Hi, we need a floor-standing six-axis spot welding robot arm, complete with its welding gun, for small body-panel and truck-cab shops. They buy through dealers, who install and service everything with a crane and hand tools. Plan on 200 a year. A robot may cost us €35,000 to build, without the control cabinet. Above that the dealers' margin prices it out.

It must carry 170 kg on an ISO 9409-1-125-6-M10 flange, gun included, centred up to 300 mm in front of it. The wrist centre should reach 2,300 mm from the slew axis, and the arm should slew 150° each way. I want 70°/s or more on the three main axes and 100°/s on the wrist. Spots have to repeat within 0.3 mm. The gun presses with 3.9 kN and passes 10 kA at 10% duty through standard 16 mm caps. It opens 140 mm and reaches 400 mm in from a panel's edge. The panel's place varies by 3 mm in all, and caps wear back 5 mm. The gun must find the sheet anyway, and push it aside with no more than 100 N.

Keep the whole thing under 1,600 kg and the base inside 900 mm square, on M20 floor bolts. Spatter, grinding dust and leaking water are normal, so IP65. The shops have 400 V three-phase, air at 5 to 6 bar and treated cooling water at 4 bar, all brought to the base. Nothing a dealer's fitter opens may fly at him. He must be able to free one axis at a time with the drives off. The hoses and cables to the gun wear first, so they should change without stripping the arm.

## Design

**What the load asks of the joints**

I start from the stretched arm. Axis 2 stands 310 mm in front of the slew axis. The lower arm is 1,075 mm long, and the wrist centre lies √(1,195² + 225²) = 1,216 mm beyond the elbow. With the arm leaning 85° forward the wrist centre is at 310 + 1,071 + 1,216 = 2,597 mm. The payload then hangs 1,071 + 1,216 + 260 + 300 = 2,847 mm from the shoulder, which makes 170 × 9.81 × 2.85 = 4,750 N·m. The links more than double that.

Repeatability picks the reducers. A planetary box with 3 arc minutes of play would move the wrist by 2.3 m × 0.00087 = 2 mm, so all six axes get cycloidal reducers with their own main bearings. Shoulder and elbow share one size, with a ratio of 192.75, rated 4,900 N·m and 12,250 at peak. At 80% efficiency the 35 N·m shoulder motor gives 35 × 192.75 × 0.8 = 5,400 N·m, and the elbow's 32 N·m gives 4,930. At 3,000 rpm both could turn at 93°/s. I rate them at 80 and 89.

The elbow motor and reducer weigh 82 kg, and a parallel link would let that motor sit at the shoulder. But the link adds bearings and limits how far the forearm folds. The 82 kg cost about 860 N·m at the shoulder, which a balancer can carry.

**Carrying the arm's weight**

Without help the shoulder would hold well over 9,000 N·m on a 4,900 N·m drive. A counterweight giving 6,900 N·m at 0.6 m would weigh 1,170 kg, which the mass limit rules out. A gas spring needs recharging, and the dealers have only a crane and hand tools. So two nested coil springs sit in a housing that swings behind the shoulder. They pull 19 kN with the arm upright and 56 N/mm more as it leans. At 85° the rod has travelled 229 mm, so the pull is 32 kN on a 217 mm lever, or 6,900 N·m. I estimate that at most 4,760 N·m is left for the drive.

**Three motors that stay out of the wrist**

Wrist motors at the wrist would sit in the spatter and add 8 kg each at the far end. I put them behind the elbow, where they drive three concentric shafts through 40:50 spur pairs. The flange's shaft is 15 mm thick and about 1.03 m between bearings. It would whirl near 1,700 rpm, and at 153°/s it turns at 153 / 6 × 81 = 2,070 rpm. A rubber-cased bush at its middle steadies it.

The payload puts 170 × 9.81 × 0.56 = 934 N·m on axis 5, and the same on axis 4 with the wrist bent square. They are rated 1,000 and 980 N·m.

**A gun that finds the sheet**

A motor-driven gun would need a seventh drive. The cost target and the shop air decide for an air cylinder. At 5 bar a 100 mm bore would give 7,854 × 0.5 = 3,930 N, and seal friction may take more than the 30 N to spare. So the bore is 105 mm, for 8,659 × 0.5 = 4,330 N. At 6 bar it would load the C-arm with 5,200 N. A regulator therefore comes in the box for the shop's air line, locked at 5.4 bar, which gives 4,680 N. It isn't among the model's pieces yet.

The 400 mm reach settles the C-arm. I make it of cast A356 aluminium, which also carries the current: copper would weigh over three times as much. Its back is about 84 × 48 mm, so bending there is 4,680 × 540 / (48 × 84² / 6) = 45 MPa. I estimate 70 MPa in the corners. Holders and shanks are water-cooled copper. Laminate and insulating bushes part the C-arm from the frame.

Cylinder and C-arm slide together on two rods. The sheet may need 3 mm, a worn cap 5 mm, and I estimate that the C-arm gives 6 mm, so I allow 15. Between spots a 40 mm air cylinder holds them down with 1,257 × 0.5 = 630 N. For a weld, a regulator lets it carry their weight and 50 N more.

**Iron at 200 a year**

Base, turret, lower arm, elbow housing, forearm and wrist are sand castings in ductile iron. Weldments would need jigs, stress relief and the same machining. Aluminium has under half the stiffness and costs more per kilogram, and 1,600 kg leaves room for iron. The lower arm's waist is a box of about 231 × 187 mm with 12 mm walls. Peak drive plus balancer, 19.2 kN·m, bends it to about 31 MPa, so stiffness governs. Casting asks for draft, mostly 1.5°, for 4 mm of stock on machined faces and for openings for the cores. Plates are laser cut, pins and collars are turned, and ground shafting is sawn to length, so few pieces need tooling.

Eight M20 bolts reach 335 mm to each side of the centre of a 750 mm foot. The arm's 19.2 kN·m and an estimated 12 kN on the shoulder, 310 mm out, overturn the base with 19.2 + 12 × 0.31 = 23 kN·m. With the arm out to one side, the outermost bolts then take 23,000 × 0.335 / 0.762 = 10.1 kN each. With the arm over a corner, one takes about 13 kN. The two at each corner stand only 63 mm apart, so their hold in the shop's concrete has to be worked out before release.

**Leads that turn with the arm**

An outside loop would have to follow 300° of slew through the spatter. Instead the slew reducer is hollow, and 17 leads and hoses rise through a pipe of 98 mm bore. The slew motor stands beside it and drives a centre gear, for a total ratio of 35.6 × 110 / 20 = 196. A 56 mm conduit follows the lower arm to the elbow.

There the gun's supplies part at a coupling. Beyond it a separate 42 mm conduit runs through a spring retractor, which pays out 450 mm, and a gliding ring to the gun. That length changes on its own.

For IP65, reducers and motors seat on O-rings, lip seals close the turning joints, and gaskets lie under the flat covers.

**Building it and opening it**

The turret is fitted with its slew reducer and lowered into the base. Pipe and bottom cover follow from below. The lower arm comes with its reducer, then the balancer, elbow housing, forearm with finished wrist, wrist motors, dress pack and gun. Pilots centre the reducers, and a dowel in a radial slot clocks each of their bolt rings.

Two retaining rings keep the balancer's piston in, so its cover comes off without spring load. But that would bare the rings, so shear-off screws shut it. Two M16 screws in that cover jack the piston forward to free the arm's pin. On the connector panel a key switch and six guarded buttons release the brakes one by one.

**Against the brief**

- 170 kg at 300 mm: to be tested. Shoulder and elbow stay within their ratings by estimate, the shoulder by only 3% and the elbow by 8%. In the wrist, the weight of the swing housing and its gears may use up what the payload leaves of the rating. The moments on axes 2 to 5 must be summed from final weights before release. If they are over, the shoulder needs stronger balancer springs, the elbow a larger reducer and motor, and axes 4 and 5 larger reducers.
- Reach 2,300 mm: met, 2,597. Slew 150°: met, 175° each way.
- Speeds: not shown under full load. The gearing allows the rated speeds, 80°/s at the slowest main axis and 110°/s at the slowest wrist axis. Lifting the full load at full reach at 70°/s takes 4,760 × 1.22 / 0.8 = 7.3 kW from the shoulder's 5.5 kW motor, or 4,500 × 1.22 / 0.8 = 6.9 kW from the elbow's 5 kW. At 100°/s the payload alone takes 934 × 1.75 / 0.8 = 2.04 kW from the 2 kW motor of axis 4 or 5. These moves are to be tested. Any motor whose torque curve falls short must grow, and the weight of a larger elbow or wrist motor may use up the shoulder's 3%.
- Repeat within 0.3 mm: to be tested.
- 3.9 kN: to be tested. At exactly 5 bar, 430 N are left for seal friction.
- 10 kA at 10% duty: to be tested for heat.
- Opening 140 mm: met, 160. Reach into the panel 400 mm: met, 493 from electrode axis to C-arm.
- Sheet 3 mm out, 5 mm of wear, 100 N: to be tested. Travel has 1 mm to spare, and the set force is 50 N. If the C-arm gives over 7 mm, the travel must grow.
- ISO flange, 16 mm caps, M20 bolts, 400 V and shop air: met.
- Water at 4 bar: to be tested. I estimate that hoses and passages take 3.6 bar of it. If the shop's return line needs more than the 0.4 left, their bores must grow.
- 1,600 kg: met by estimate, 1,360.
- Base in 900 mm: met, 750 wide and 783 deep over the sockets.
- IP65: to be tested.
- Safe opening: missed. The balancer's three pins, one in the arm and two in the turret, are safe to draw only with the arm upright and the piston jacked forward, so there it depends on the fitter. It does too when a motor comes off, since its brake comes with it. Three things have still to be worked out. Guards must bare the screws of all three pins only with the arm upright, where the retaining rings stop the piston after 4 mm, though one pin moves with the arm and two stand still. Axes 2 to 6 need locking pins that block their motors' bolts until set. The retractor pulls the gun's conduit with 60 to 150 N, so it needs a catch to set before the clamp is opened.
- Single brake release and separate gun hoses: met.
- Service with crane and hand tools: missed for at least two jobs. Changing the balancer's springs takes a press, and the press-fitted gears of axis 6 take heat. I propose balancer and finished forearm as exchange units, but the buyer has still to be asked.
- €35,000: not costed. The air gun, the shared reducer size and iron castings serve it. Quotes must settle it before patterns are made.

Three more weak spots stay open. The C-arm's corners need a fatigue test. The forearm's head may hide a shrinkage void, so first castings get sectioned. A slew runaway bends the stop post, which is then renewed; a trial must show that it still stops the arm.

**Before a fitter stands under this arm**

The model that follows has no guards for the balancer's pins, no locking pins and no catch on the retractor. They hold up its release, and so do the price, the moments on axes 2 to 5 and the floor bolts' hold in the concrete.

design.py (build123d, millimetres) builds the pieces and their assembly, and ends with product, the parts list, where each made piece names the folder of its shop programs. Its other words: bodies: what moves as one, the first standing still; joins: how the copies of a body hold; joints: a tree, each at 0 in the pose drawn; stops: copies that meet at the end of a range; loops: pins that close a linkage; couples: gears, screws, belts and cables; springs: their two ends; cables: drawn only; order: each copy with the way it comes from, and how far; show: about six seconds of the product at work; stands: false if it is held, hung or bolted down; mounted: what a wall, door or bench holds; yearly: how many are made in a year; spec: the ratings, loads, sizes and flows of such a product; drives: what moves each axis; tools: tool points with their payload; unit: two parts of one bought reducer or screw. Part 1 of 7:

FILE: design.py
"""Six-axis spot welding robot with an air-driven C-gun."""
import math
from functools import cache
from typing import NamedTuple

from build123d import *


# ---------------------------------------------------------------- axes
SHOULDER_X, SHOULDER_Z = 310, 670      # axis 2 from axis 1 and the floor
ARM_LENGTH = 1075                      # axis 2 to axis 3
FOREARM_RISE = 225                     # axis 3 to axis 4
FOREARM_LENGTH = 1195                  # axis 3 to the wrist centre
WRIST_LENGTH = 260                     # wrist centre to the tool face
BASE_FRONT = 270                       # the base's front, from +x
SLEW, LEAN, LIFT, BEND, TWIST = -73, -46, -16, -26, -4
# With axis 2 at 85 degrees and the forearm stretched, the wrist centre reaches the working radius.
RANGES = {"slew": (-175, 175), "shoulder": (-64, 85), "elbow": (-74, 100), "roll": (-200, 200), "bend": (-125, 125), "twist": (-360, 360)}

# Each link has its own frame: x forward, y to the robot's left, z up.
FLOOR = Location()
TURRET = Rot(0, 0, BASE_FRONT + SLEW)
ARM = TURRET * Pos(SHOULDER_X, 0, SHOULDER_Z) * Rot(0, LEAN, 0)
ELBOW = ARM * Pos(0, 0, ARM_LENGTH) * Rot(0, -LIFT, 0)
FOREARM = ELBOW * Pos(0, 0, FOREARM_RISE)
WRIST = FOREARM * Pos(FOREARM_LENGTH, 0, 0)
SWING = WRIST * Rot(0, -BEND, 0)
TOOL = SWING * Pos(WRIST_LENGTH, 0, 0) * Rot(TWIST, 0, 0)

# ---------------------------------------------------------------- shop standards
DRAFT = 1.5                            # on cast walls
STOCK = 4                              # on cast faces that are machined
LEAD_IN = 1                            # chamfer at the mouth of a seat
SHAFT_EDGE = 0.4                       # chamfer on the ends of ground shafting
GRIP = 0.02                            # of a ball bearing's ring; bores to 30 take half of that, needle cups twice, bushes four times
SLIP = 0.04                            # comes off a spigot or shaft that is pushed in by hand
HUB_GRIP = 0.025                       # of a gear's hub on a shaft of 15; at its least, 0.017, it carries 48 N m without the key
PILOT = 0.1                            # and off a large pilot, whose seat is milled round
SLOT_PLAY = 1                          # at each end of a dowel's slot
GLAND = {2: (3, 1.5), 3: (4, 2.3)}     # width and depth of an O-ring's groove in a face, by its cord
SPIGOT_GLAND = {2: (3, 1.5), 3: (3.6, 2.4)}      # and round a spigot
PITCH = {3: 0.5, 4: 0.7, 5: 0.8, 6: 1, 8: 1.25, 10: 1.5, 12: 1.75, 16: 2, 20: 2.5, 36: 2}
TAP_DRILL = {3: 2.5, 4: 3.3, 5: 4.2, 6: 5, 8: 6.8, 10: 8.5, 12: 10.2, 16: 14, 20: 17.5, 36: 34}
CLEARANCE = {3: 3.4, 4: 4.5, 5: 5.5, 6: 6.6, 8: 9, 10: 11, 12: 13.5, 16: 17.5}
COUNTERBORE = {4: 8, 5: 10, 6: 11, 8: 15, 10: 18, 12: 20, 16: 26}
HEAD = {3: 5.5, 4: 7, 5: 8.5, 6: 10, 8: 13, 10: 16, 12: 18, 16: 24, 20: 30}      # ISO 4762
SOCKET = {3: 2.5, 4: 3, 5: 4, 6: 5, 8: 6, 10: 8, 12: 10, 16: 14, 20: 17}
DRILL_POINT = 118
PLUG, PLUG_SUNK = 10, 1.5              # flush plugs, by which each gear room is filled and vented
KEY_L, KEY_SIZES = 20, {15: (5, 3, 1.9), 30: (8, 5, 3.1), 45: (8, 5, 2.6)}      # DIN 6885-3, by shaft: width, height, sunk
UP, DOWN = (Align.CENTER, Align.CENTER, Align.MIN), (Align.CENTER, Align.CENTER, Align.MAX)
WAYS = {"+X": (1, 0, 0), "-X": (-1, 0, 0), "+Y": (0, 1, 0), "-Y": (0, -1, 0), "+Z": (0, 0, 1), "-Z": (0, 0, -1)}


# ---------------------------------------------------------------- sketches and bodies
def facing(way, x=0, y=0, z=0):
    """The plane through a point that looks along an axis."""
    return Plane((x, y, z), x_dir=(0, 1, 0) if "X" in way else (1, 0, 0), z_dir=WAYS[way])


def placed(*frames):
    """Frames and planes, one inside the other, as one location."""
    place = Location()
    for frame in frames:
        place *= frame.location if isinstance(frame, Plane) else frame
    return place


def side(y):
    """The plane at y on which a sketch is drawn in x and z; it looks along -y."""
    return facing("-Y", y=y)


def polar(r, angle):
    return r * math.cos(math.radians(angle)), r * math.sin(math.radians(angle))


def circle_of(count, d, start=0):
    return [polar(d / 2, start + 360 * k / count) for k in range(count)]


def grid_of(us, vs):
    return [(u, v) for u in us for v in vs]


def oblong(u0, u1, v0, v1, r):
    return [(u0, v0, r), (u1, v0, r), (u1, v1, r), (u0, v1, r)]


def stadium(r0, r1, distance):
    """Corners of the outline round two circles on the u axis."""
    slope = math.asin((r0 - r1) / distance)
    near, far = r0 * (1 + math.sin(slope)) / math.cos(slope), r1 * (1 - math.sin(slope)) / math.cos(slope)
    return [(-r0, -near, r0), (distance + r1, -far, r1), (distance + r1, far, r1), (-r0, near, r0)]


def outline(corners, grow=0):
    """A sketch through corners (u, v) or (u, v, radius), moved outward by grow."""
    points = [Vector(c[0], c[1]) for c in corners]
    hand = math.copysign(1, sum(a.cross(b).Z for a, b in zip(points, points[1:] + points[:1])))
    bends = []
    for k, corner in enumerate(corners):
        into, away = (points[k] - points[k - 1]).normalized(), (points[(k + 1) % len(points)] - points[k]).normalized()
        turn = math.atan2(into.cross(away).Z, into.dot(away)) * hand
        outward = (into + away).normalized().cross(Vector(0, 0, hand))
        tip = points[k] + outward * (grow / math.cos(turn / 2))
        r = max(corner[2] + math.copysign(1, turn) * grow, 2) if len(corner) > 2 and corner[2] else 0
        leg = r * abs(math.tan(turn / 2))
        bends.append((tip - into * leg, tip - outward * math.copysign(r / math.cos(turn / 2) - r, turn), tip + away * leg))
    edges = []
    for (a, crown, b), (following, _, _) in zip(bends, bends[1:] + bends[:1]):
        edges += [Edge.make_three_point_arc(a, crown, b)] if (a - b).length > 1e-6 else []
        edges += [Edge.make_line(b, following)] if (b - following).length > 1e-6 else []
    return Face(Wire(edges))


def slab(plane, corners, height, draft=DRAFT, grow=0, edge=0):
    """An outline drawn out of its plane with draft; edge rounds the far rim."""
    far = plane.offset(height)
    with BuildPart() as body:
        if draft:
            loft([plane * outline(corners, grow), far * outline(corners, grow - abs(height) * math.tan(math.radians(draft)))], ruled=True)
        else:
            extrude(plane * outline(corners, grow), height, dir=plane.z_dir)
        if edge:
            fillet([e for e in body.edges() if abs(far.to_local_coords(e @ 0.5).Z) < 1e-4], edge)
    return body.part


def barrel(plane, corners):
    """A profile of corners (radius, height, rounding) turned about the plane's normal."""
    with BuildPart() as body:
        revolve(Plane.XZ * outline(corners), Axis.Z)
    return plane.location * body.part


def drum(plane, d, low, high, edge=0, draft=0):
    """A round boss or core on the plane's normal; it narrows toward high by its draft."""
    return barrel(plane, [(0, low), (d / 2, low), (d / 2 - abs(high - low) * math.tan(math.radians(draft)), high, edge), (0, high)])


def block(x0, x1, y0, y1, z0, z1):
    return Solid.make_box(x1 - x0, y1 - y0, z1 - z0, Plane((x0, y0, z0)))


class Round(NamedTuple):
    """A turned shape about z: steps (d, from, to), or (d, from, to, d at the far end), outside and inside. Corners are chamfered, but for those of small holes."""
    outside: list
    inside: list = ()
    edge: float = 0.5

    def profile(self):
        run = lambda steps: [p for s in steps for p in ((s[0] / 2, s[1]), (s[-1 if len(s) > 3 else 0] / 2, s[2]))]
        ring = run(self.outside) + run(self.inside or [(0, self.outside[0][1], self.outside[-1][2])])[::-1]
        ring = [Vector(p) for k, p in enumerate(ring) if p != ring[k - 1]]
        points = []
        for k, p in enumerate(ring):
            into, away = p - ring[k - 1], ring[(k + 1) % len(ring)] - p
            c = min(self.edge, 0.4 * into.length, 0.4 * away.length)
            convex = into.normalized().cross(away.normalized()).Z > 0.9 and c > 0 and p.X > (7 if into.Y < 0 or away.Y < 0 else 0)
            points += [p - into.normalized() * c, p + away.normalized() * c] if convex else [p]
        return [(round(p.X, 4), round(p.Y, 4)) for p in points]

    def turn(self, mode=Mode.ADD):
        revolve(Plane.XZ * outline(self.profile()), Axis.Z, mode=mode)

    def solid(self):
        return barrel(Plane.XY, self.profile())

    def with_stock(self, outside=0, inside=0):
        """The same shape before it is ground."""
        return self._replace(outside=[(d + 2 * outside, *z) for d, *z in self.outside], inside=[(d - 2 * inside, *z) for d, *z in self.inside])


# ---------------------------------------------------------------- machined features
class Seat(NamedTuple):
    """A round face or bore, open by height above its floor. A fit is finished to H7 and has a lead-in."""
    floor: Plane
    d: float
    height: float
    fit: bool = False
    lead_in: bool = True

    def cut(self):
        r, h = self.d / 2, self.height
        mouth = [(r, h - LEAD_IN), (r + LEAD_IN, h)] if self.fit and self.lead_in else [(r, h)]
        add(barrel(self.floor, [(0, 0), (r, 0), *mouth, (0, h)]), mode=Mode.SUBTRACT)


class Pocket(NamedTuple):
    """A face, pocket or keyseat w by h with corners r, open by height above its floor."""
    floor: Plane
    w: float
    h: float
    r: float
    height: float

    def cut(self):
        extrude(self.floor * outline(oblong(-self.w / 2, self.w / 2, -self.h / 2, self.h / 2, self.r)), self.height, dir=self.floor.z_dir, mode=Mode.SUBTRACT)


class Slot(Pocket):
    """A pocket with round ends, whose flanks fit a dowel."""


class Groove(NamedTuple):
    """A circlip groove in a bore."""
    floor: Plane
    d: float
    width: float

    def cut(self):
        add(drum(self.floor, self.d, 0, self.width), mode=Mode.SUBTRACT)


class FaceSeal(NamedTuple):
    """An O-ring in a groove of a flat face."""
    face: Plane
    bore: float
    cord: int = 3

    def cut(self):
        r, (width, depth) = (self.bore + self.cord) / 2, GLAND[self.cord]
        add(barrel(self.face, oblong(r - width / 2, r + width / 2, -depth, 0, 0)), mode=Mode.SUBTRACT)

    def place(self):
        return self.face.offset(-GLAND[self.cord][1] / 2).location


class SpigotSeal(NamedTuple):
    """An O-ring in a groove round a spigot on z, which goes into a bore of diameter d."""
    d: float
    z: float
    cord: int = 3

    @property
    def bore(self):
        return round(2 * (self.d - SPIGOT_GLAND[self.cord][1] - self.cord)) / 2

    def step(self):
        width, depth = SPIGOT_GLAND[self.cord]
        return self.d - 2 * depth, self.z - width / 2, self.z + width / 2

    def grooved(self, d, low, high):
        """The steps of a turned spigot with this groove."""
        return (d, low, self.step()[1]), self.step(), (d, self.step()[2], high)

    def cut(self):
        Round([(self.d, *self.step()[1:])], [self.step()], 0).turn(Mode.SUBTRACT)

    def place(self):
        return Pos(0, 0, self.z)


class Neck(NamedTuple):
    """The back of a flange, faced down to diameter d; the cut reaches width behind it."""
    floor: Plane
    d: float
    width: float

    def cut(self):
        add(barrel(self.floor, oblong(self.d / 2, self.d / 2 + 40, 0, self.width, 0)), mode=Mode.SUBTRACT)


class Spigot(NamedTuple):
    """A round pilot that stands height above a machined face of diameter face_d."""
    floor: Plane
    d: float
    face_d: float
    height: float

    def cut(self):
        r, h = self.d / 2, self.height
        add(barrel(self.floor, [(r, 0), (self.face_d / 2, 0), (self.face_d / 2, h), (r - LEAD_IN, h), (r, h - LEAD_IN)]), mode=Mode.SUBTRACT)


class Slit(NamedTuple):
    """The cut of a slitting saw of diameter d whose centre runs from start to end in the plane under it."""
    floor: Plane
    start: tuple
    end: tuple
    d: float
    width: float = 2

    def cut(self):
        with BuildSketch(self.floor) as kerf:
            SlotCenterPoint(tuple((a + b) / 2 for a, b in zip(self.start, self.end)), self.end, self.d)
        extrude(kerf.sketch, self.width, mode=Mode.SUBTRACT)


class Holes(NamedTuple):
    """Holes at spots of a face: drilled to a point, "flat" bottomed, or "reamed"."""
    face: Plane
    spots: list
    d: float
    depth: float
    kind: str = "drilled"

    def cut(self):
        point = 0 if self.kind == "flat" else self.d / 2 / math.tan(math.radians(DRILL_POINT / 2))
        hole = barrel(Plane.XY, [(0, 0), (self.d / 2, 0), (self.d / 2, -self.depth), (0, -self.depth - point)])
        add([self.face.location * Pos(*spot) * hole for spot in self.spots], mode=Mode.SUBTRACT)


class Taps(NamedTuple):
    """Tapped holes, drilled three pitches deeper than their thread."""
    face: Plane
    spots: list
    size: int
    depth: float
    fine: float = 0      # the pitch, if it is not the coarse one

    def pitch(self):
        return self.fine or PITCH[self.size]

    def drill(self):
        return round(self.size - self.fine, 1) if self.fine else TAP_DRILL[self.size]

    def drilled(self):
        return self.depth + 3 * self.pitch()

    def cut(self):
        r, core = self.size / 2, self.drill() / 2
        point = core / math.tan(math.radians(DRILL_POINT / 2))
        hole = barrel(Plane.XY, [(0, 0), (r, 0), (r, -self.depth), (core, -self.depth), (core, -self.drilled()), (0, -self.drilled() - point)])
        add([self.face.location * Pos(*spot) * hole for spot in self.spots], mode=Mode.SUBTRACT)

    def threads(self):
        end = lambda spot, z: [round(v, 3) for v in self.face.from_local_coords((*spot, z))]
        return [{"male": False, "d": self.size, "pitch": self.pitch(), "from": end(s, 0), "to": end(s, -self.depth)} for s in self.spots]


class Screws(NamedTuple):
    """A set of ISO 4762 screws of class 12.9, set with sealing thread locker. Their heads bear on seat, which looks at the driver; their thread begins grip further on."""
    seat: Plane
    spots: list
    size: int
    length: int
    grip: float

    def on(self, place):
        """The same screws, seen from the frame in which their piece stands at place."""
        return self._replace(seat=Plane(placed(place) * self.seat.location))

    def of(self, place):
        """The same screws, seen from a piece that stands at place."""
        return self.on(placed(place).inverse())

    def holes(self, past=0.5):
        return Holes(self.seat, self.spots, CLEARANCE[self.size], self.grip + past)

    def back_holes(self):
        """The same holes, drilled toward the heads."""
        return self._replace(seat=Plane(self.seat.offset(-self.grip).location * Rot(180, 0, 0)), spots=[(u, -v) for u, v in self.spots]).holes()

    def counterbores(self, depth):
        return Holes(self.seat.offset(depth), self.spots, COUNTERBORE[self.size], depth, "flat")

    def taps(self, depth=None):
        return Taps(self.seat.offset(-self.grip), self.spots, self.size, depth or self.length - self.grip + 2 * PITCH[self.size])


class Dowel(NamedTuple):
    """An ISO 2338 pin, two diameters long, that clocks a ring of screws. It is pressed halfway into the piece under face."""
    face: Plane
    spot: tuple
    d: int

    def on(self, place):
        return self._replace(face=Plane(placed(place) * self.face.location))

    def of(self, place):
        return self.on(placed(place).inverse())

    def hole(self):
        return Holes(self.face, [self.spot], self.d, self.d + 1, "reamed")

    def mating_hole(self):
        """The hole in the piece over face."""
        return Holes(Plane(self.face.location * Rot(180, 0, 0)), [(self.spot[0], -self.spot[1])], self.d, self.d + 1, "reamed")

    def mating_slot(self):
        """In place of that hole, a slot that points at the ring's axis: the pilot centres the ring, and the pin only clocks it."""
        outward, width = math.degrees(math.atan2(self.spot[1], self.spot[0])), self.d + SLIP
        floor = Plane(self.face.location * Pos(*self.spot, self.d + 1) * Rot(0, 0, outward) * Rot(180, 0, 0))
        return Slot(floor, self.d + 2 * SLOT_PLAY, width, width / 2, self.d + 1)

    def place(self):
        return self.face.location * Pos(*self.spot, -self.d)


def zero_mark(at):
    """A dot, drilled in a jig that is located by the dowel or its slot. With its axis at zero it lies beside the dot of the next link, and the encoder's own index does the rest."""
    return Holes(at, [(0, 0)], 4, 2)


def radial(x, y, z, r, angle):
    """The plane that looks away from a point along an angle from +x toward +z, at a distance r."""
    return Plane(Pos(x, y, z) * Rot(0, -angle, 0) * facing("+X", r).location)


def buffer_seat(r, angle, hand, y, high, draft=0):
    """The seat of a buffer whose top lies at r and angle about y, and looks the way in which the angle grows (hand 1) or falls (-1)."""
    return Plane(Pos(0, y, 0) * Rot(0, -angle, 0) * facing("+Z" if hand > 0 else "-Z", r, 0, -hand * high).location * Rot(-hand * draft, 0, 0))


def behind(r, angle, hand, distance):
    """The point of a side view that lies a distance behind such a top."""
    return tuple(a - hand * b for a, b in zip(polar(r, angle), polar(distance, angle + 90)))


def grease_way(at, wall):
    """The hole for a flush plug: tapped right through a thin wall, drilled on through a thick one."""
    if wall <= 2.5 * PLUG:
        return [Taps(at, [(0, 0)], PLUG, wall + 3 * PITCH[PLUG])]
    return [Taps(at, [(0, 0)], PLUG, PLUG + 4), Holes(at, [(0, 0)], 8, wall)]


def machine(features):
    """Cuts features from the part that is being built."""
    for feature in features:
        feature.cut()


# ---------------------------------------------------------------- gears
class Spur(NamedTuple):
    """Involute teeth of 20 degrees about z, one of them on +x."""
    module: float
    teeth: int
    low: float
    high: float
    backlash: float = 0.15

    def tip_d(self):
        return self.module * (self.teeth + 2)

    def cut(self):
        pitch = self.module * self.teeth / 2
        base, root, tip = pitch * math.cos(math.radians(20)), pitch - 1.25 * self.module, pitch + self.module + 0.2
        involute = lambda r: math.tan(a := math.acos(min(base / r, 1))) - a
        half_gap = lambda r: math.degrees((math.pi * self.module + 2 * self.backlash) / (4 * pitch) - involute(pitch) + involute(r))
        radii = [max(base, root) + (tip - max(base, root)) * (k / 4) ** 1.5 for k in range(5)]
        with BuildSketch(Plane.XY.offset(self.low)) as gaps:
            with BuildSketch(mode=Mode.PRIVATE) as gap:
                with BuildLine():
                    for hand in (1, -1):
                        Spline([polar(r, hand * half_gap(r)) for r in radii])
                        if root < base:
                            Line(polar(root, hand * half_gap(base)), polar(base, hand * half_gap(base)))
                    Line(polar(root, half_gap(root)), polar(root, -half_gap(root)))
                    Polyline(polar(tip, half_gap(tip)), (tip + 1, 0), polar(tip, -half_gap(tip)))
                make_face()
            with PolarLocations(0, self.teeth, 180 / self.teeth):
                add(gap.sketch)
        extrude(gaps.sketch, self.high - self.low, mode=Mode.SUBTRACT)


def meshed(way, wheel, pinion, wheel_turn=0):
    """How far a pinion is turned, whose axis lies along way from its wheel's."""
    return way + 180 + ((way - wheel_turn) * wheel.teeth + 180) / pinion.teeth


class Keyway(NamedTuple):
    """A keyway through a bore on z, toward +x."""
    width: float
    reach: float
    low: float
    high: float

    def cut(self):
        add(block(0, self.reach, -self.width / 2, self.width / 2, self.low, self.high), mode=Mode.SUBTRACT)


def keyway_for(bore, low, high):
    width, height, sunk = KEY_SIZES[bore]
    return Keyway(width, bore / 2 + height - sunk + 0.1, low, high)


def key_at(d, z):
    """The floor of the keyseat on +x of a shaft on z."""
    return Plane((d / 2 - KEY_SIZES[d][2], 0, z), x_dir=(0, 0, 1), z_dir=(1, 0, 0))


def keyseat(d, z):
    width, _, sunk = KEY_SIZES[d]
    return Pocket(key_at(d, z), KEY_L, width, width / 2, sunk + 0.5)


# ================================================================ bought parts
@cache
def make_screw(size, length):
    with BuildPart() as screw:
        r, head = size / 2, HEAD[size] / 2
        revolve(Plane.XZ * outline([(0, -length), (r - 0.5, -length), (r, -length + 0.5), (r, 0), (head, 0), (head, 0.9 * size), (head - 0.1 * size, size), (0, size)]), Axis.Z)
        with BuildSketch(Plane.XY.offset(size)):
            RegularPolygon(SOCKET[size] / 2, 6, major_radius=False)
        extrude(amount=-0.55 * size, mode=Mode.SUBTRACT)
    return screw.part


@cache
def make_shear_screw(size, length):
    """What stays of a shear-off screw when its hexagon is gone: a smooth cone for a head."""
    with BuildPart() as screw:
        r, head = size / 2, HEAD[size] / 2
        revolve(Plane.XZ * outline([(0, -length), (r - 0.5, -length), (r, -length + 0.5), (r, 0), (head, 0), (0.6 * head, 0.7 * size), (0, 0.7 * size)]), Axis.Z)
    return screw.part


@cache
def make_set_screw(size, length):
    with BuildPart() as screw:
        Round([(size, -length, 0)]).turn()
        with BuildSketch():
            RegularPolygon(size / 4, 6, major_radius=False)
        extrude(amount=-size / 2, mode=Mode.SUBTRACT)
    return screw.part


@cache
def make_ring(bore, outside, width, edge=0.3):
    """A washer, bush, lip seal or needle bearing on z = 0."""
    with BuildPart() as ring:
        Round([(outside, 0, width)], [(bore, 0, width)], edge).turn()
    return ring.part


def make_bush(bore, outside, width):
    return make_ring(bore, outside + 4 * GRIP, width)


def make_inner_ring(bore, outside, width):
    return make_ring(bore - (GRIP if bore > 30 else GRIP / 2), bore + 0.32 * (outside - bore), width)


def make_outer_ring(bore, outside, width, grip=GRIP):
    return make_ring(bore + 0.32 * (outside - bore) + 0.1, outside + grip, width)


class Spherical(NamedTuple):
    """A spherical plain bearing of ISO 12240-1, with its outer ring on z = 0."""
    bore: float
    outside: float
    width: float
    inner_width: float
    ball: float


@cache
def make_ball_ring(b):
    with BuildPart() as ring:
        with Locations((0, 0, b.width / 2)):
            Sphere(b.ball / 2)
            Box(b.outside, b.outside, b.inner_width, mode=Mode.INTERSECT)
            Cylinder(b.bore / 2, b.ball, mode=Mode.SUBTRACT)
    return ring.part


@cache
def make_cup_ring(b):
    with BuildPart() as ring:
        Round([(b.outside + GRIP, 0, b.width)]).turn()
        with Locations((0, 0, b.width / 2)):
            Sphere((b.ball + SLIP) / 2, mode=Mode.SUBTRACT)
    return ring.part


@cache
def make_o_ring(bore, cord):
    with BuildPart() as ring:
        Torus((bore + cord) / 2, cord / 2)
    return ring.part


@cache
def make_circlip(groove, thickness, width):
    """A ring for a bore, as it sits in its groove."""
    with BuildPart() as clip:
        with BuildSketch():
            Circle(groove / 2)
            Circle(groove / 2 - width, mode=Mode.SUBTRACT)
            Rectangle(groove, 0.2 * groove, align=(Align.MIN, Align.CENTER), mode=Mode.SUBTRACT)
        extrude(amount=thickness)
    return clip.part


@cache
def make_key(shaft):
    width, height, _ = KEY_SIZES[shaft]
    with BuildPart() as key:
        with BuildSketch():
            SlotOverall(KEY_L, width)
        extrude(amount=height)
    return key.part


@cache
def make_hexagon(across, height, thread=0, stud=0, nose=None, bore=0):
    """A nut, plug, nipple or hose fitting on z = 0: its stud points down, its nose (d, length) up."""
    with BuildPart() as piece:
        with BuildSketch():
            RegularPolygon(across / 2, 6, major_radius=False)
        extrude(amount=height)
        if stud:
            Cylinder(thread / 2, stud, align=DOWN)
        if nose:
            add(drum(Plane.XY, nose[0], height, height + nose[1], edge=2))
        if bore:
            Cylinder(bore / 2, 200, mode=Mode.SUBTRACT)
    return piece.part


def make_plug():
    return make_hexagon(24, 9, 16, 10)


def make_fitting():
    return make_hexagon(17, 8, 12, 8, (16, 14), 8)


class Elbow(NamedTuple):
    """A swivel elbow whose hose leaves along -x, at a height above its seat."""
    thread: int
    across: float
    height: float
    reach: float
    bore: float


AIR_ELBOW, WATER_ELBOW = Elbow(12, 17, 14, 22, 8), Elbow(8, 12, 10, 16, 5)


def port(at, depth, size=AIR_ELBOW):
    """A tapped port for a fitting of that size, and the passage behind it."""
    return [Taps(at, [(0, 0)], size.thread, 10), Holes(at, [(0, 0)], size.bore, depth)]


@cache
def make_elbow_fitting(e):
    with BuildPart() as fitting:
        add(make_hexagon(e.across, 4, e.thread, 8, (e.across - 1, e.height + e.across / 2 - 3)))
        add(drum(facing("-X", z=e.height), e.across - 2, 0, e.reach, edge=1))
        add([drum(Plane.XY, e.bore, -9, e.height + e.bore / 2 + 0.5), drum(facing("-X", z=e.height), e.bore - 0.4, 0, e.reach + 1)], mode=Mode.SUBTRACT)
    return fitting.part


GLAND_THREAD, KEY_THREAD = 32, 22


def make_gland():
    return make_hexagon(36, 6, GLAND_THREAD, 10, (34, 22), 21)


def make_lock_nut():
    return make_hexagon(55, 18, bore=36)


def make_gland_nut():
    return make_hexagon(36, 5, bore=GLAND_THREAD)


def make_battery_nut():
    return make_hexagon(39, 5, bore=32)


def make_key_nut():
    return make_hexagon(27, 5, bore=KEY_THREAD)


def make_nipple():
    """A bulkhead grease nipple that takes a tube from behind."""
    return make_hexagon(12, 5, 8, 14, (6.5, 9))


def make_small_plug():
    return make_hexagon(13, 5, 8, 6)


BUFFER, STOP_BUFFER = (40, 14, 8), (50, 20, 10)      # across, high, thread of the stud


@cache
def make_buffer(d, high, stud):
    """A urethane buffer with a stud."""
    with BuildPart() as buffer:
        add(drum(Plane.XY, d, 0, high, edge=3))
        Cylinder(stud / 2, stud, align=DOWN)
    return buffer.part


def buffer_tap(seat, buffer):
    return Taps(seat, [(0, 0)], buffer[2], buffer[2] + 3)


def make_spacer():
    return make_ring(3, 4.2, 16, 0)


@cache
def make_dowel(d):
    with BuildPart() as dowel:
        Round([(d, 0, 2 * d)], edge=1).turn()
    return dowel.part


def stud_thread(size, length, pitch=None):
    return [{"male": True, "d": size, "pitch": pitch or PITCH[size], "from": [0, 0, 0], "to": [0, 0, -length]}]


def nut_thread(size, height, pitch):
    return [{"male": False, "d": size, "pitch": pitch, "from": [0, 0, 0], "to": [0, 0, height]}]


# ---------------------------------------------------------------- servo motors: flange on z = 0, shaft along +z
class Motor(NamedTuple):
    square: float
    flange: float
    spigot: float
    bolt_circle: float
    bolt: int
    shaft: float
    shaft_length: float
    key: tuple          # width, and how far it stands out
    frame: float        # where frame, brake and encoder end behind the flange
    brake: float
    encoder: float
    o_ring: float

    def screws(self, length):
        return Screws(facing("-Z", z=-self.flange), circle_of(4, self.bolt_circle, 45), self.bolt, length, self.flange)

    def shaft_end(self):
        return Taps(Plane.XY.offset(self.shaft_length), [(0, 0)], 8, 19)

    def section(self, grow=0):
        half, notch = self.square / 2 - 3 + grow, self.bolt_circle / 2 / math.sqrt(2) - HEAD[self.bolt] / 2 - 4 + grow
        quarter = [(half, notch, 4), (notch, notch, 6), (notch, half, 4)]
        return [(u * a - v * b, u * b + v * a, r) for a, b in ((1, 0), (0, 1), (-1, 0), (0, -1)) for u, v, r in quarter]

    def power_socket(self):
        return self.square / 2 + 10, 0, 28 - self.frame

    def seal(self):
        return FaceSeal(Plane.XY, self.o_ring)

    def encoder_socket(self):
        return 0.28 * self.square + 14, 0, -(self.brake + self.encoder) / 2


MAIN_MOTOR = Motor(180, 18, 114.3, 200, 12, 35, 79, (10, 3), 138, 188, 224, 124)
SHOULDER_MOTOR = MAIN_MOTOR._replace(frame=200, brake=250, encoder=286)
ELBOW_MOTOR = MAIN_MOTOR._replace(frame=170, brake=220, encoder=256)
WRIST_MOTOR = Motor(130, 12, 110, 145, 8, 22, 55, (6, 2.5), 118, 160, 192, 114)
MOTOR_RIB = 14


@cache
def make_motor(m):
    """Frame and stator."""
    with BuildPart() as frame:
        add(slab(Plane.XY, oblong(-m.square / 2, m.square / 2, -m.square / 2, m.square / 2, 12), -m.flange, 0))
        add(slab(Plane.XY.offset(-m.flange), m.section(), m.flange - m.frame, 0))
        with BuildSketch(Plane.XY.offset(-m.flange - 12)):
            with PolarLocations(m.square / 2 - 3, 3, 90, 270):
                with GridLocations(0, MOTOR_RIB, 1, int(m.square / 26)):
                    Rectangle(6, 5)
        extrude(amount=m.flange + 24 - m.frame, mode=Mode.SUBTRACT)
        Round([(m.spigot - SLIP, 0, 4)]).turn()
        add(drum(facing("+X", *m.power_socket()), 34, -14, 0, edge=2))
        Round([(m.shaft + 5.06, -m.frame, 14 - m.frame), (0.58 * m.square, 14 - m.frame, -m.flange - 8), (m.shaft + 5.06, -m.flange - 8, 4)], edge=0).turn(Mode.SUBTRACT)
        machine([m.seal(), m.screws(0).holes()])
    return frame.part


@cache
def make_rotor(m):
    with BuildPart() as rotor:
        Round([(14, -m.encoder + 8, -m.brake), (m.shaft + 5, -m.brake, 14.3 - m.frame), (0.58 * m.square - 2, 14.3 - m.frame, -m.flange - 8.3),
               (m.shaft + 5, -m.flange - 8.3, 12), (m.shaft - SLIP / 2, 12, m.shaft_length)]).turn()
        add(block(0, m.shaft / 2 + m.key[1], -m.key[0] / 2, m.key[0] / 2, 16, 0.8 * m.shaft_length))
        m.shaft_end().cut()
    return rotor.part


@cache
def make_brake(m):
    """Spring-applied brake: magnet body round the shaft."""
    with BuildPart() as brake:
        add(slab(Plane.XY.offset(-m.frame), m.section(1), m.frame - m.brake, 0, edge=3))
        Round([(m.shaft + 5.06, -m.brake, -m.frame - 10), (0.6 * m.square, -m.frame - 10, -m.frame)], edge=0).turn(Mode.SUBTRACT)
    return brake.part


@cache
def make_encoder(m):
    with BuildPart() as encoder:
        add(drum(Plane.XY, 0.56 * m.square, -m.brake, -m.encoder, edge=6))
        add(drum(facing("+X", *m.encoder_socket()), 22, -20, 0, edge=2))
        add(drum(Plane.XY, 14.06, -m.brake, 7 - m.encoder), mode=Mode.SUBTRACT)
    return encoder.part


# ---------------------------------------------------------------- cycloidal reducers: the carrier's output face on z = 0, the rest along +z
class Reducer(NamedTuple):
    carrier: float
    body: float
    flange: float
    length: float
    nose: float         # where the case begins
    flange_from: float
    flange_to: float
    tail: float         # the case behind its spigot
    bearing: tuple      # outside and width of the two main bearings
    input: Round
    ratio: float
    o_ring: tuple       # where it lies on the case's spigot, and its cord

    def seal(self):
        return SpigotSeal(self.body, *self.o_ring)

    def bearings(self):
        return self.nose + 8, self.length - self.bearing[1] - 2


SLEW_REDUCER = Reducer(310, 380, 440, 157, 8, 120, 150, 380, (354, 26), Round([(160, 32, 110), (150, 110, 168)], [(122, 32, 168)]), 35.6, (153.5, 2))
MAIN_REDUCER = Reducer(232, 284, 325, 135, 8, 23, 48, 268, (256, 20), Round([(60, 45, 137)], [(0, 45, 82.8), (35, 82.8, 137)]), 192.75, (54, 3))
ROLL_REDUCER = Reducer(148, 180, 212, 88, 8, 68, 82, 180, (168, 14), Round([(70, 4, 84)], [(45, 4, 84)]), 119, (85, 2))
BEND_REDUCER = Reducer(148, 180, 212, 88, 8, 50, 64, 180, (168, 14), Round([(30, -18, 4), (50, 4, 60)]), 121, (42, 3))
TWIST_REDUCER = Reducer(120, 152, 184, 72, 29, 30, 42, 140, (132, 10), Round([(36, 20, 60), (30, 60, 72), (22, 72, 88), (15, 88, 110)]), 81, (48, 3))
REDUCER_SPIGOT, CARRIER_PILOT, RACE_SUNK = 12, 8, 3


def reducer_case(r, features):
    with BuildPart() as case:
        spigot = min(r.flange_to + REDUCER_SPIGOT, r.length)
        tail = [(r.tail, spigot, r.length)] if r.tail < r.body else []
        first, second = r.bearings()
        Round([(r.body - PILOT, r.nose, r.flange_from), (r.flange, r.flange_from, r.flange_to), (r.body - PILOT, r.flange_to, spigot if tail else r.length), *tail],
              [(r.carrier + 1, r.nose, r.length)], 1).turn()
        for z in (first, second):
            add(drum(Plane.XY, r.bearing[0], z, z + r.bearing[1]), mode=Mode.SUBTRACT)
        add(drum(Plane.XY, r.bearing[0] - 4, r.nose + 1, first - 1), mode=Mode.SUBTRACT)
        machine([r.seal(), *features])
    return case.part


def reducer_carrier(r, features, pilot=0):
    with BuildPart() as carrier:
        Round([(r.carrier - PILOT, 0, r.length)], edge=1).turn()
        for z in r.bearings():
            Round([(r.carrier, z - 0.01, z + r.bearing[1] + 0.01)], [(r.carrier - 2 * RACE_SUNK, z - 0.01, z + r.bearing[1] + 0.01)], 0).turn(Mode.SUBTRACT)
        if pilot:
            Round([(pilot - SLIP, -CARRIER_PILOT, 0)]).turn()
        for d, low, high in r.input.outside:
            add(drum(Plane.XY, d + 0.1, low - 0.2, high + 0.2), mode=Mode.SUBTRACT)
        machine(features)
    return carrier.part


def make_main_bearing(r):
    """One of the pair of angular contact bearings between case and carrier."""
    return make_ring(r.carrier - 2 * RACE_SUNK + 0.02, r.bearing[0], r.bearing[1])


def make_reducer_seal(r):
    return make_ring(r.carrier - 1.8, r.bearing[0] - 4, 6)


def reducer_input(r, features=(), keyed=None):
    with BuildPart() as shaft:
        r.input.turn()
        if keyed:
            add(placed(key_at(*keyed)) * make_key(keyed[0]))
        machine(features)
    return shaft.part


# ---------------------------------------------------------------- mitre gears: apex at the origin, body along +z, a tooth on +x
class Mitre(NamedTuple):
    module: float
    teeth: int
    face: float
    bore: float
    front: float
    back: float
    hub: float
    hub_end: float
    hub_face: float     # the hub's end is bevelled down to the ring that it lies against
    play: float         # of its bore


LARGE_MITRE = Mitre(3, 28, 12, 30, 40, 48, 44, 62, 42, SLIP)
SMALL_MITRE = Mitre(2.5, 18, 9, 15, 15, 29, 25, 37, 20, -HUB_GRIP)


@cache
def make_mitre(g):
    pitch = g.module * g.teeth / 2
    toe = 1 - g.face / (pitch * math.sqrt(2))
    heel = lambda up, scale=1: ((pitch + up * g.module / math.sqrt(2)) * scale, (pitch - up * g.module / math.sqrt(2)) * scale)
    with BuildPart() as gear:
        dish = heel(-1.8, toe)
        revolve(Plane.XZ * outline([((g.bore + g.play) / 2, g.front), (dish[0] - 2, g.front), dish, heel(1, toe), heel(1), (2 * pitch - g.back, g.back),
                                    (g.hub / 2, g.back), (g.hub / 2, g.hub_end - LEAD_IN), (g.hub_face / 2, g.hub_end), ((g.bore + g.play) / 2, g.hub_end)]), Axis.Z)
        flank = [(-1.25, 0.5), (-0.5, 0.65), (0, 0.82), (0.5, 1.05), (1.2, 1.45)]      # height and half the gap, in modules
        gap = lambda scale: Face(Wire.make_polygon([(heel(up, scale)[0], hand * w * g.module * scale, heel(up, scale)[1]) for hand in (1, -1) for up, w in flank[::hand]]))
        with PolarLocations(0, g.teeth, 180 / g.teeth):
            add(Solid.make_loft([gap(toe - 0.03).outer_wire(), gap(1.03).outer_wire()], True), mode=Mode.SUBTRACT)
        keyway_for(g.bore, 0, g.hub_end).cut()
    return gear.part


# ---------------------------------------------------------------- conduit clamps: foot on z = 0, the conduit along y
CONDUIT, GUN_CONDUIT = 56, 42      # bores of 50 and 37, which their leads fill to 62%
CLAMP_FOOT = 6


def clamp_screws(conduit, length, under=0):
    return Screws(Plane.XY.offset(CLAMP_FOOT), grid_of((-conduit / 2 - 15, conduit / 2 + 15), (0,)), 6, length, CLAMP_FOOT + under)


def clamp_height(conduit):
    return conduit / 2 + 7


@cache
def make_clamp(conduit):
    half, top = conduit / 2 + 7, 2 * clamp_height(conduit)
    with BuildPart() as clamp:
        add(slab(side(14), [(-half - 16, 0), (half + 16, 0), (half + 16, CLAMP_FOOT), (half, CLAMP_FOOT), (half, top, half), (-half, top, half),
                            (-half, CLAMP_FOOT), (-half - 16, CLAMP_FOOT)], 28, 0))
        add(drum(facing("+Y", z=clamp_height(conduit)), conduit + 2, -15, 15), mode=Mode.SUBTRACT)
        clamp_screws(conduit, 0).holes().cut()
    return clamp.part


GLIDE_HIGH, GLIDE_HALF = 36, 29


def make_gliding_ring():
    """The gun's conduit slides through it, over two flared mouths."""
    foot, bore = GUN_CONDUIT / 2 + 23, GUN_CONDUIT / 2 + 1.5
    with BuildPart() as ring:
        add(slab(side(14), [(-foot, 0), (foot, 0), (foot, CLAMP_FOOT), (GLIDE_HALF - 2, CLAMP_FOOT), (GLIDE_HALF - 2, GLIDE_HIGH), (2 - GLIDE_HALF, GLIDE_HIGH),
                            (2 - GLIDE_HALF, CLAMP_FOOT), (-foot, CLAMP_FOOT)], 28, 0))
        add(barrel(facing("+Y", z=GLIDE_HIGH), [(0, -36), (GLIDE_HALF + 6, -36, 2), (GLIDE_HALF, -16), (GLIDE_HALF, 16), (GLIDE_HALF + 6, 36, 2), (0, 36)]))
        add(barrel(facing("+Y", z=GLIDE_HIGH), [(0, -37), (bore + 8, -37), (bore, -14, 40), (bore, 14, 40), (bore + 8, 37), (0, 37)]), mode=Mode.SUBTRACT)
        clamp_screws(GUN_CONDUIT, 0).holes().cut()
    return ring.part


COUPLING_W, COUPLING_L, COUPLING_H, COUPLING_MOUTH = 96, 110, 60, 15


def make_coupling():
    """Two halves that plug together; each grips and ends its cables and hoses."""
    with BuildPart() as coupling:
        add(slab(side(COUPLING_L / 2), oblong(-COUPLING_W / 2, COUPLING_W / 2, 0, COUPLING_H, 4), COUPLING_L, 0))
        add(slab(side(21), oblong(-60, 60, -10, 70, 0), 2, 0) - slab(side(21), oblong(2 - COUPLING_W / 2, COUPLING_W / 2 - 2, 2, COUPLING_H - 2, 4), 2, 0), mode=Mode.SUBTRACT)
        machine([*[Holes(facing(way, y=hand * COUPLING_L / 2, z=COUPLING_H / 2), [(0, 0)], GUN_CONDUIT + 1, COUPLING_MOUTH, "flat") for way, hand in (("+Y", 1), ("-Y", -1))],
                 clamp_screws(GUN_CONDUIT, 0).counterbores(COUPLING_H - CLAMP_FOOT), clamp_screws(GUN_CONDUIT, 0).holes()])
    return coupling.part


# The retractor holds the gun's conduit in a bight, which a spring draws back; its two mouths are on x = 0
RETRACTOR_L, RETRACTOR_W, RETRACTOR_FLOOR, RETRACTOR_WALL = 380, 310, 8, 6
BIGHT_R, BIGHT_STROKE = 3 * GUN_CONDUIT, 225      # it pays out twice its stroke
RETRACTOR_CASE = [(0, -RETRACTOR_W / 2, 8), (0, RETRACTOR_W / 2, 8), (-RETRACTOR_L, RETRACTOR_W / 2, 150), (-RETRACTOR_L, -RETRACTOR_W / 2, 150)]
DRESS_PLATE_T = 10
RETRACTOR_SCREWS = Screws(facing("-Z", z=-DRESS_PLATE_T), grid_of((-240, -40), (-70, 70)), 6, 16, DRESS_PLATE_T)
RETRACTOR_TAPS = RETRACTOR_SCREWS.taps(RETRACTOR_FLOOR)


def make_retractor():
    """Its spring and carriage are not drawn"""
    with BuildPart() as case:
        add(slab(Plane.XY, RETRACTOR_CASE, COUPLING_H, 0, edge=4))
        add(slab(Plane.XY.offset(RETRACTOR_FLOOR), RETRACTOR_CASE, COUPLING_H - RETRACTOR_FLOOR - RETRACTOR_WALL, 0, grow=-RETRACTOR_WALL), mode=Mode.SUBTRACT)
        machine([Holes(facing("+X", z=COUPLING_H / 2), grid_of((-BIGHT_R, BIGHT_R), (0,)), GUN_CONDUIT + 3, RETRACTOR_WALL + 2, "flat"), RETRACTOR_TAPS])
    return case.part


# ================================================================ base and axis 1
FOOT, FOOT_HIGH, FOOT_CORNER = 750, 34, 50
DECK_Z, WELL_Z, WELL_D = 215, 286, 500
BASE_WALL = 14
SKIRT_FOOT = [(372, -235, 50), (372, 235, 50), (0, 325, 600), (-372, 235, 50), (-372, -235, 50), (0, -325, 600)]
SKIRT_TOP = [(360, -165, 50), (360, 165, 50), (0, 290, 450), (-360, 165, 50), (-360, -165, 50), (0, -290, 450)]
PLINTH_Z, PLINTH_HALF, PLINTH_OUT = 125, 340, 4         # a step in the front of the skirt, and a notch over its middle
NOTCH = oblong(-75, 75, -FOOT / 2, -WELL_D / 2 - 6, 12)
BOX_HALF, BOX_Y, BOX_Z = 255, 376, 231                  # connector box at the back
FLOOR_HOLES = [(sx * x, sy * y) for sx in (1, -1) for sy in (1, -1) for x, y in ((335, 305), (280, 335))]
FLOOR_SEAT = FOOT_HIGH - 2
FLOOR_BOLTS = Screws(Plane.XY.offset(FLOOR_SEAT), FLOOR_HOLES, 20, FLOOR_SEAT, FLOOR_SEAT)      # drawn as far as the floor, which holds their ends
LOCATING_HOLES = Holes(facing("-Z"), grid_of((-340, 340), (262,)), 12, 20, "reamed")      # for the pins of the floor plate
EYEBOLT_TAPS = Taps(Plane.XY.offset(DECK_Z), grid_of((-322, 322), (-104, 104)), 20, 32)      # the robot is slung from four eyebolts
SLEW_SEAT_Z, SLEW_SEAT_UNDER = 140, 114
SLEW_AT = Plane.XY.offset(SLEW_SEAT_Z)
SLEW_BOLTS = Screws(facing("-Z", z=SLEW_SEAT_UNDER), circle_of(12, 250, 15), 16, 50, SLEW_SEAT_Z - SLEW_SEAT_UNDER)
SLEW_DOWEL = Dowel(facing("-Z"), (125, 0), 10)
# Fresh grease enters under the reducer and leaves by the plugs on the turret
SLEW_INLET = (0, 87)
SLEW_INLET_AT = facing("-Z", *SLEW_INLET, SLEW_SEAT_UNDER)
PIPE_D = 110
PIPE_O_RING = SpigotSeal(PIPE_D, 13)
PIPE = Round([(138, -8, 0), *PIPE_O_RING.grooved(PIPE_D - 2 * PILOT, 0, 250)], [(98, -8, 250)])
PIPE_AT = Plane.XY.offset(SLEW_SEAT_UNDER)
PIPE_SCREWS = Screws(facing("-Z", z=-8), circle_of(4, 126, 45), 6, 20, 8)
STOP_ANGLE, STOP_R, STOP_FOOT_Z = 145, 316, DECK_Z + 6
# The post takes the drive's peak torque at 510 MPa. A runaway at full speed, 3 kJ, bends its neck by 30 degrees, and it is renewed; its thread only keeps it in
STOP_SPIGOT, STOP_SUNK, STOP_THREAD, STOP_TAIL = 40, 60, 12, 18
STOP_COLLAR, STOP_NECK, STOP_TIP, STOP_HIGH = 12, 70, 24, 114
STOP_POST = Round([(STOP_THREAD, -STOP_SUNK - STOP_TAIL, -STOP_SUNK - 3), (9.5, -STOP_SUNK - 3, 0.5 - STOP_SUNK), (STOP_SPIGOT - 0.06, 0.5 - STOP_SUNK, 0), (48, 0, STOP_COLLAR),
                   (36, STOP_COLLAR, STOP_NECK), (STOP_TIP, STOP_NECK, STOP_HIGH)], edge=1)
STOP_SLEEVE = (STOP_TIP - 0.4, 32, STOP_HIGH - STOP_NECK)
STOP_AT = facing("+Z", *polar(STOP_R, STOP_ANGLE), STOP_FOOT_Z)
STOP_TAP = Taps(STOP_AT.offset(-STOP_SUNK), [(0, 0)], STOP_THREAD, STOP_TAIL + 3)
STOP_POST_CUTS = [Pocket(facing(way, x, 0, STOP_COLLAR / 2), 50, 30, 8, 4) for way, x in (("+X", 20.5), ("-X", -20.5))]      # spanner flats
INDEX_R = 290                                           # the lug at the back that bears the zero mark of axis 1
PANEL_AT = facing("+Y", y=BOX_Y - 4, z=134)
PANEL_W, PANEL_H, PANEL_T = 440, 168, 4
GASKET_SHEET, GASKET_T = 2, 1.6              # as cut, and as the screws squeeze it
WINDOW_W, WINDOW_H = 396, 124
# A cover on a gasket shuts the base from below, sunk with its screws clear of the floor
LEDGE_Z, LEDGE_TOP, LEDGE_W = 12, 28, 26
HATCH_L, HATCH_W, HATCH_T = 654, 454, 3
HATCH_AT = facing("-Z", z=LEDGE_Z)
HATCH_OPENING = oblong(LEDGE_W - HATCH_L / 2, HATCH_L / 2 - LEDGE_W, LEDGE_W - HATCH_W / 2, HATCH_W / 2 - LEDGE_W, 30)
HATCH_SCREWS = Screws(Plane.XY.offset(GASKET_T + HATCH_T), [*grid_of(range(-285, 286, 114), (-214, 214)), *grid_of((-314, 314), range(-165, 166, 110))], 6, 12, GASKET_T + HATCH_T)
PANEL_SCREWS = Screws(Plane.XY.offset(GASKET_T + PANEL_T), grid_of((-208, -70, 70, 208), (-73, 73)), 6, 16, GASKET_T + PANEL_T)
# Underside, ledge, bolt face and pipe seat; reducer seat; spot faces of the floor bolts; stop; eyebolts
BASE_CUTS = [
    Pocket(facing("-Z"), FOOT + 60, FOOT + 60, 30, STOCK + 1),
    Pocket(HATCH_AT, HATCH_L + 6, HATCH_W + 6, 25, LEDGE_Z), HATCH_SCREWS.on(HATCH_AT).taps(), LOCATING_HOLES,
    Seat(facing("-Z", z=SLEW_SEAT_UNDER), 298, STOCK + 1), *port(SLEW_INLET_AT, SLEW_SEAT_Z + STOCK - SLEW_SEAT_UNDER, WATER_ELBOW),
    Seat(facing("-Z", z=SLEW_SEAT_Z + 1), PIPE_D, SLEW_SEAT_Z + 1 - SLEW_SEAT_UNDER, True),
    SLEW_BOLTS.holes(STOCK + 1), PIPE_SCREWS.on(PIPE_AT).taps(), Holes(facing("-Z"), FLOOR_HOLES, 24, FOOT_HIGH + 1),
    Seat(SLEW_AT.offset(5), 340, STOCK + 1),
    Seat(SLEW_AT, SLEW_REDUCER.carrier, 5, True), SLEW_DOWEL.on(SLEW_AT).mating_slot(),
    Holes(Plane.XY.offset(FOOT_HIGH + 1), FLOOR_HOLES, 42, FOOT_HIGH + 1 - FLOOR_SEAT, "flat"),
    Seat(STOP_AT, 72, 12), Seat(STOP_TAP.face, STOP_SPIGOT, STOP_SUNK, True), STOP_TAP, EYEBOLT_TAPS,
]
PANEL_FACE = Pocket(facing("+Y", y=PANEL_AT.origin.Y, z=144), 2 * BOX_HALF + 20, 192, 0, 10)
EARTH_LUG = (8.4, 16, 2)
EARTH_SCREW = Screws(Plane.XY.offset(EARTH_LUG[2]), [(234, 0)], 8, 12, EARTH_LUG[2])
PANEL_TAPS = [screws.on(PANEL_AT).taps() for screws in (PANEL_SCREWS, EARTH_SCREW)]
BASE_MARK = zero_mark(facing("+Y", 0, INDEX_R, WELL_Z - 8))

@cache
def base_body():
    with BuildPart() as body:
        add(slab(Plane.XY.offset(-STOCK), oblong(-FOOT / 2, FOOT / 2, -FOOT / 2, FOOT / 2, FOOT_CORNER), FOOT_HIGH + STOCK, edge=5))      # foot
        with BuildPart() as skirt:
            loft([Plane.XY.offset(FOOT_HIGH - 8) * outline(SKIRT_FOOT, -2), Plane.XY.offset(DECK_Z) * outline(SKIRT_TOP)], ruled=True)
            fillet(skirt.edges().group_by(Axis.Z)[-1], 12)
        with BuildPart():      # plinth
            loft([Plane.XY.offset(FOOT_HIGH - 8) * outline(SKIRT_FOOT, PLINTH_OUT - 2), Plane.XY.offset(DECK_Z) * outline(SKIRT_TOP, PLINTH_OUT)], ruled=True)
            add(slab(Plane.XY, oblong(-PLINTH_HALF, PLINTH_HALF, -FOOT / 2, -150, 0), PLINTH_Z), mode=Mode.INTERSECT)
        add(slab(Plane.XY.offset(-STOCK), oblong(-BOX_HALF, BOX_HALF, 130, BOX_Y + 4, 16), BOX_Z + STOCK, draft=1.2, edge=6))      # connector box
        # The well round the reducer, the boss of the stop, and the index lug
        add(barrel(Plane.XY, [(0, DECK_Z - 5), (WELL_D / 2 + 12, DECK_Z - 5), (WELL_D / 2 + 2, DECK_Z + 14, 20), (WELL_D / 2, WELL_Z, 4), (0, WELL_Z)]))
        add(drum(STOP_AT, 73, -90, STOCK, draft=DRAFT))
        add(slab(Plane.XY.offset(WELL_Z), oblong(-9, 9, WELL_D / 2 - 10, INDEX_R, 4), BOX_Z - 4 - WELL_Z, draft=-DRAFT))
        add(slab(Plane.XY.offset(PLINTH_Z), NOTCH, DECK_Z + 20 - PLINTH_Z, draft=-DRAFT), mode=Mode.SUBTRACT)
    return body.part


@cache
def base_room():
    # A ledge runs round the opening underneath; a bowl hangs from the deck and carries the reducer
    well = SLEW_REDUCER.flange / 2 + 8
    with BuildPart() as room:
        loft([Plane.XY.offset(-STOCK) * outline(SKIRT_FOOT, -BASE_WALL), Plane.XY.offset(DECK_Z - BASE_WALL) * outline(SKIRT_TOP, -BASE_WALL)], ruled=True)
        add(slab(Plane.XY.offset(-STOCK), oblong(-BOX_HALF + 20, BOX_HALF - 20, 150, BOX_Y - 28, 16), BOX_Z + STOCK - BASE_WALL, draft=0, edge=6))
        add(slab(PANEL_AT.offset(-30), oblong(-WINDOW_W / 2, WINDOW_W / 2, -WINDOW_H / 2, WINDOW_H / 2, 12), 45, draft=0))
        add(barrel(Plane.XY, [(0, SLEW_SEAT_UNDER - STOCK), (143, SLEW_SEAT_UNDER - STOCK), (155, SLEW_SEAT_UNDER + 8), (well + 16, SLEW_SEAT_UNDER + 8, 30), (well + 16, WELL_Z), (0, WELL_Z)]), mode=Mode.SUBTRACT)
        add(slab(Plane.XY.offset(PLINTH_Z - BASE_WALL), NOTCH, DECK_Z - PLINTH_Z + BASE_WALL, draft=-DRAFT, grow=BASE_WALL), mode=Mode.SUBTRACT)
        add(drum(STOP_AT, 78, -8, -STOP_SUNK - 36, edge=6), mode=Mode.SUBTRACT)
        add([drum(Plane((*spot, DECK_Z)), 48, -8, -52, edge=6) for spot in EYEBOLT_TAPS.spots], mode=Mode.SUBTRACT)
        add(block(-FOOT, FOOT, -FOOT, FOOT, LEDGE_Z - STOCK, LEDGE_TOP) - slab(Plane.XY, HATCH_OPENING, FOOT_HIGH, draft=0), mode=Mode.SUBTRACT)
        add(barrel(Plane.XY, [(0, 50), (PIPE_D / 2 - STOCK, 50), (PIPE_D / 2 - STOCK, SLEW_SEAT_Z + STOCK), (150, SLEW_SEAT_Z + STOCK), (152, SLEW_SEAT_Z + 9), (166, SLEW_SEAT_Z + 9),
                              (174, SLEW_SEAT_Z), (well, SLEW_SEAT_Z, 16), (well, WELL_Z + 1), (0, WELL_Z + 1)]))
    return room.part


def make_base():
    with BuildPart() as base:
        add(base_body())
        add(base_room(), mode=Mode.SUBTRACT)
        machine([*BASE_CUTS, PANEL_FACE, *PANEL_TAPS, BASE_MARK])
    return base.part


def make_cable_pipe():
    with BuildPart() as pipe:
        PIPE.turn()
        PIPE_SCREWS.holes().cut()
    return pipe.part


def make_pipe_mouth():
    """A rounded mouth on which the leads slide."""
    with BuildPart() as mouth:
        add(barrel(Plane.XY, [(46, 30), (46, -12, 7), (57, -12, 3), (57, 0), (PIPE.inside[0][0] / 2 + 0.1, 0), (PIPE.inside[0][0] / 2 + 0.1, 30)]))
    return mouth.part


def hatch_sketch(open_middle):
    with BuildSketch() as sketch:
        RectangleRounded(HATCH_L, HATCH_W, 24)
        if open_middle:
            add(outline(HATCH_OPENING), mode=Mode.SUBTRACT)
        with Locations(HATCH_SCREWS.spots):
            Circle(CLEARANCE[6] / 2, mode=Mode.SUBTRACT)
    return sketch.sketch


def make_bottom_cover():
    with BuildPart() as cover:
        extrude(hatch_sketch(False), HATCH_T)
    return cover.part


def make_bottom_gasket():
    with BuildPart() as gasket:
        extrude(hatch_sketch(True), GASKET_SHEET)
    return gasket.part


def make_stop_post():
    with BuildPart() as post:
        STOP_POST.turn()
        machine(STOP_POST_CUTS)
    return post.part


class Housing(NamedTuple):
    """A bulkhead housing: its place on the panel, the length of its cut-out, the distance of its holes, and the side of its key."""
    spot: tuple
    length: float
    holes: float
    key: int

    def hole_spots(self, u=0, v=0):
        return grid_of((u - 16, u + 16), (v - self.holes / 2, v + self.holes / 2))


# The connector panel carries the robot's two sockets, the gun's supplies, the encoders' battery, and the brake release board with its key switch
POWER_SOCKET, SIGNAL_SOCKET = Housing((-170, 0), 112, 130, -1), Housing((-118, 0), 86, 103, 1)      # sizes 24B and 16B, so that neither plug fits the other
SOCKET_W, SOCKET_FLANGE = 35, 6
SOCKET_SCREWS = Screws(Plane.XY.offset(GASKET_T + PANEL_T + SOCKET_FLANGE), [spot for s in (POWER_SOCKET, SIGNAL_SOCKET) for spot in s.hole_spots(*s.spot)], 4, 10, SOCKET_FLANGE)
GLAND_SPOTS = grid_of((-70, -22), (30, -30))
BATTERY_SPOT, BATTERY_D = (24, -30), 32
KEY_SPOT, NIPPLE_SPOT = (22, 30), (122, -51)
BOARD_SPOT, BOARD_W, BOARD_H, BOARD_T, BOARD_GAP = (122, 0), 150, 80, 1.6, 12
BOARD_CORNER, BOARD_HOLES = 3, grid_of((-68, 0, 68), (-34, 34))
BUTTONS = [(-55 + 22 * k, 21) for k in range(6)]
BUTTON_HOLE, SWITCH_HIGH = 8, 5.4
LAMP_SPOT, LIGHT_PIPE_D = (0, 22), 3
BOARD_PLUG, CELL_PADS = (0, -23), [(-66, -1), (-66, 1)]
BOARD_AT = Pos(*BOARD_SPOT, GASKET_T - BOARD_GAP - BOARD_T)
SPACER_SPOTS = [(BOARD_SPOT[0] + u, BOARD_SPOT[1] + v) for u, v in BOARD_HOLES]
SPACER_D = 4.2
BOARD_SCREWS = Screws(facing("-Z"), BOARD_HOLES, 3, 8, BOARD_T)
# The buttons lie 7 deep in the slot of a guard, where only a finger reaches them
GUARD_L, GUARD_W, GUARD_T, GUARD_SLOT = 164, 34, 12, (130, 18)
GUARD_AT = Pos(BOARD_SPOT[0], BOARD_SPOT[1] + BUTTONS[0][1], GASKET_T + PANEL_T)
GUARD_SCREWS = Screws(Plane.XY.offset(GUARD_T), grid_of((-74, 74), (0,)), 4, 16, GUARD_T)
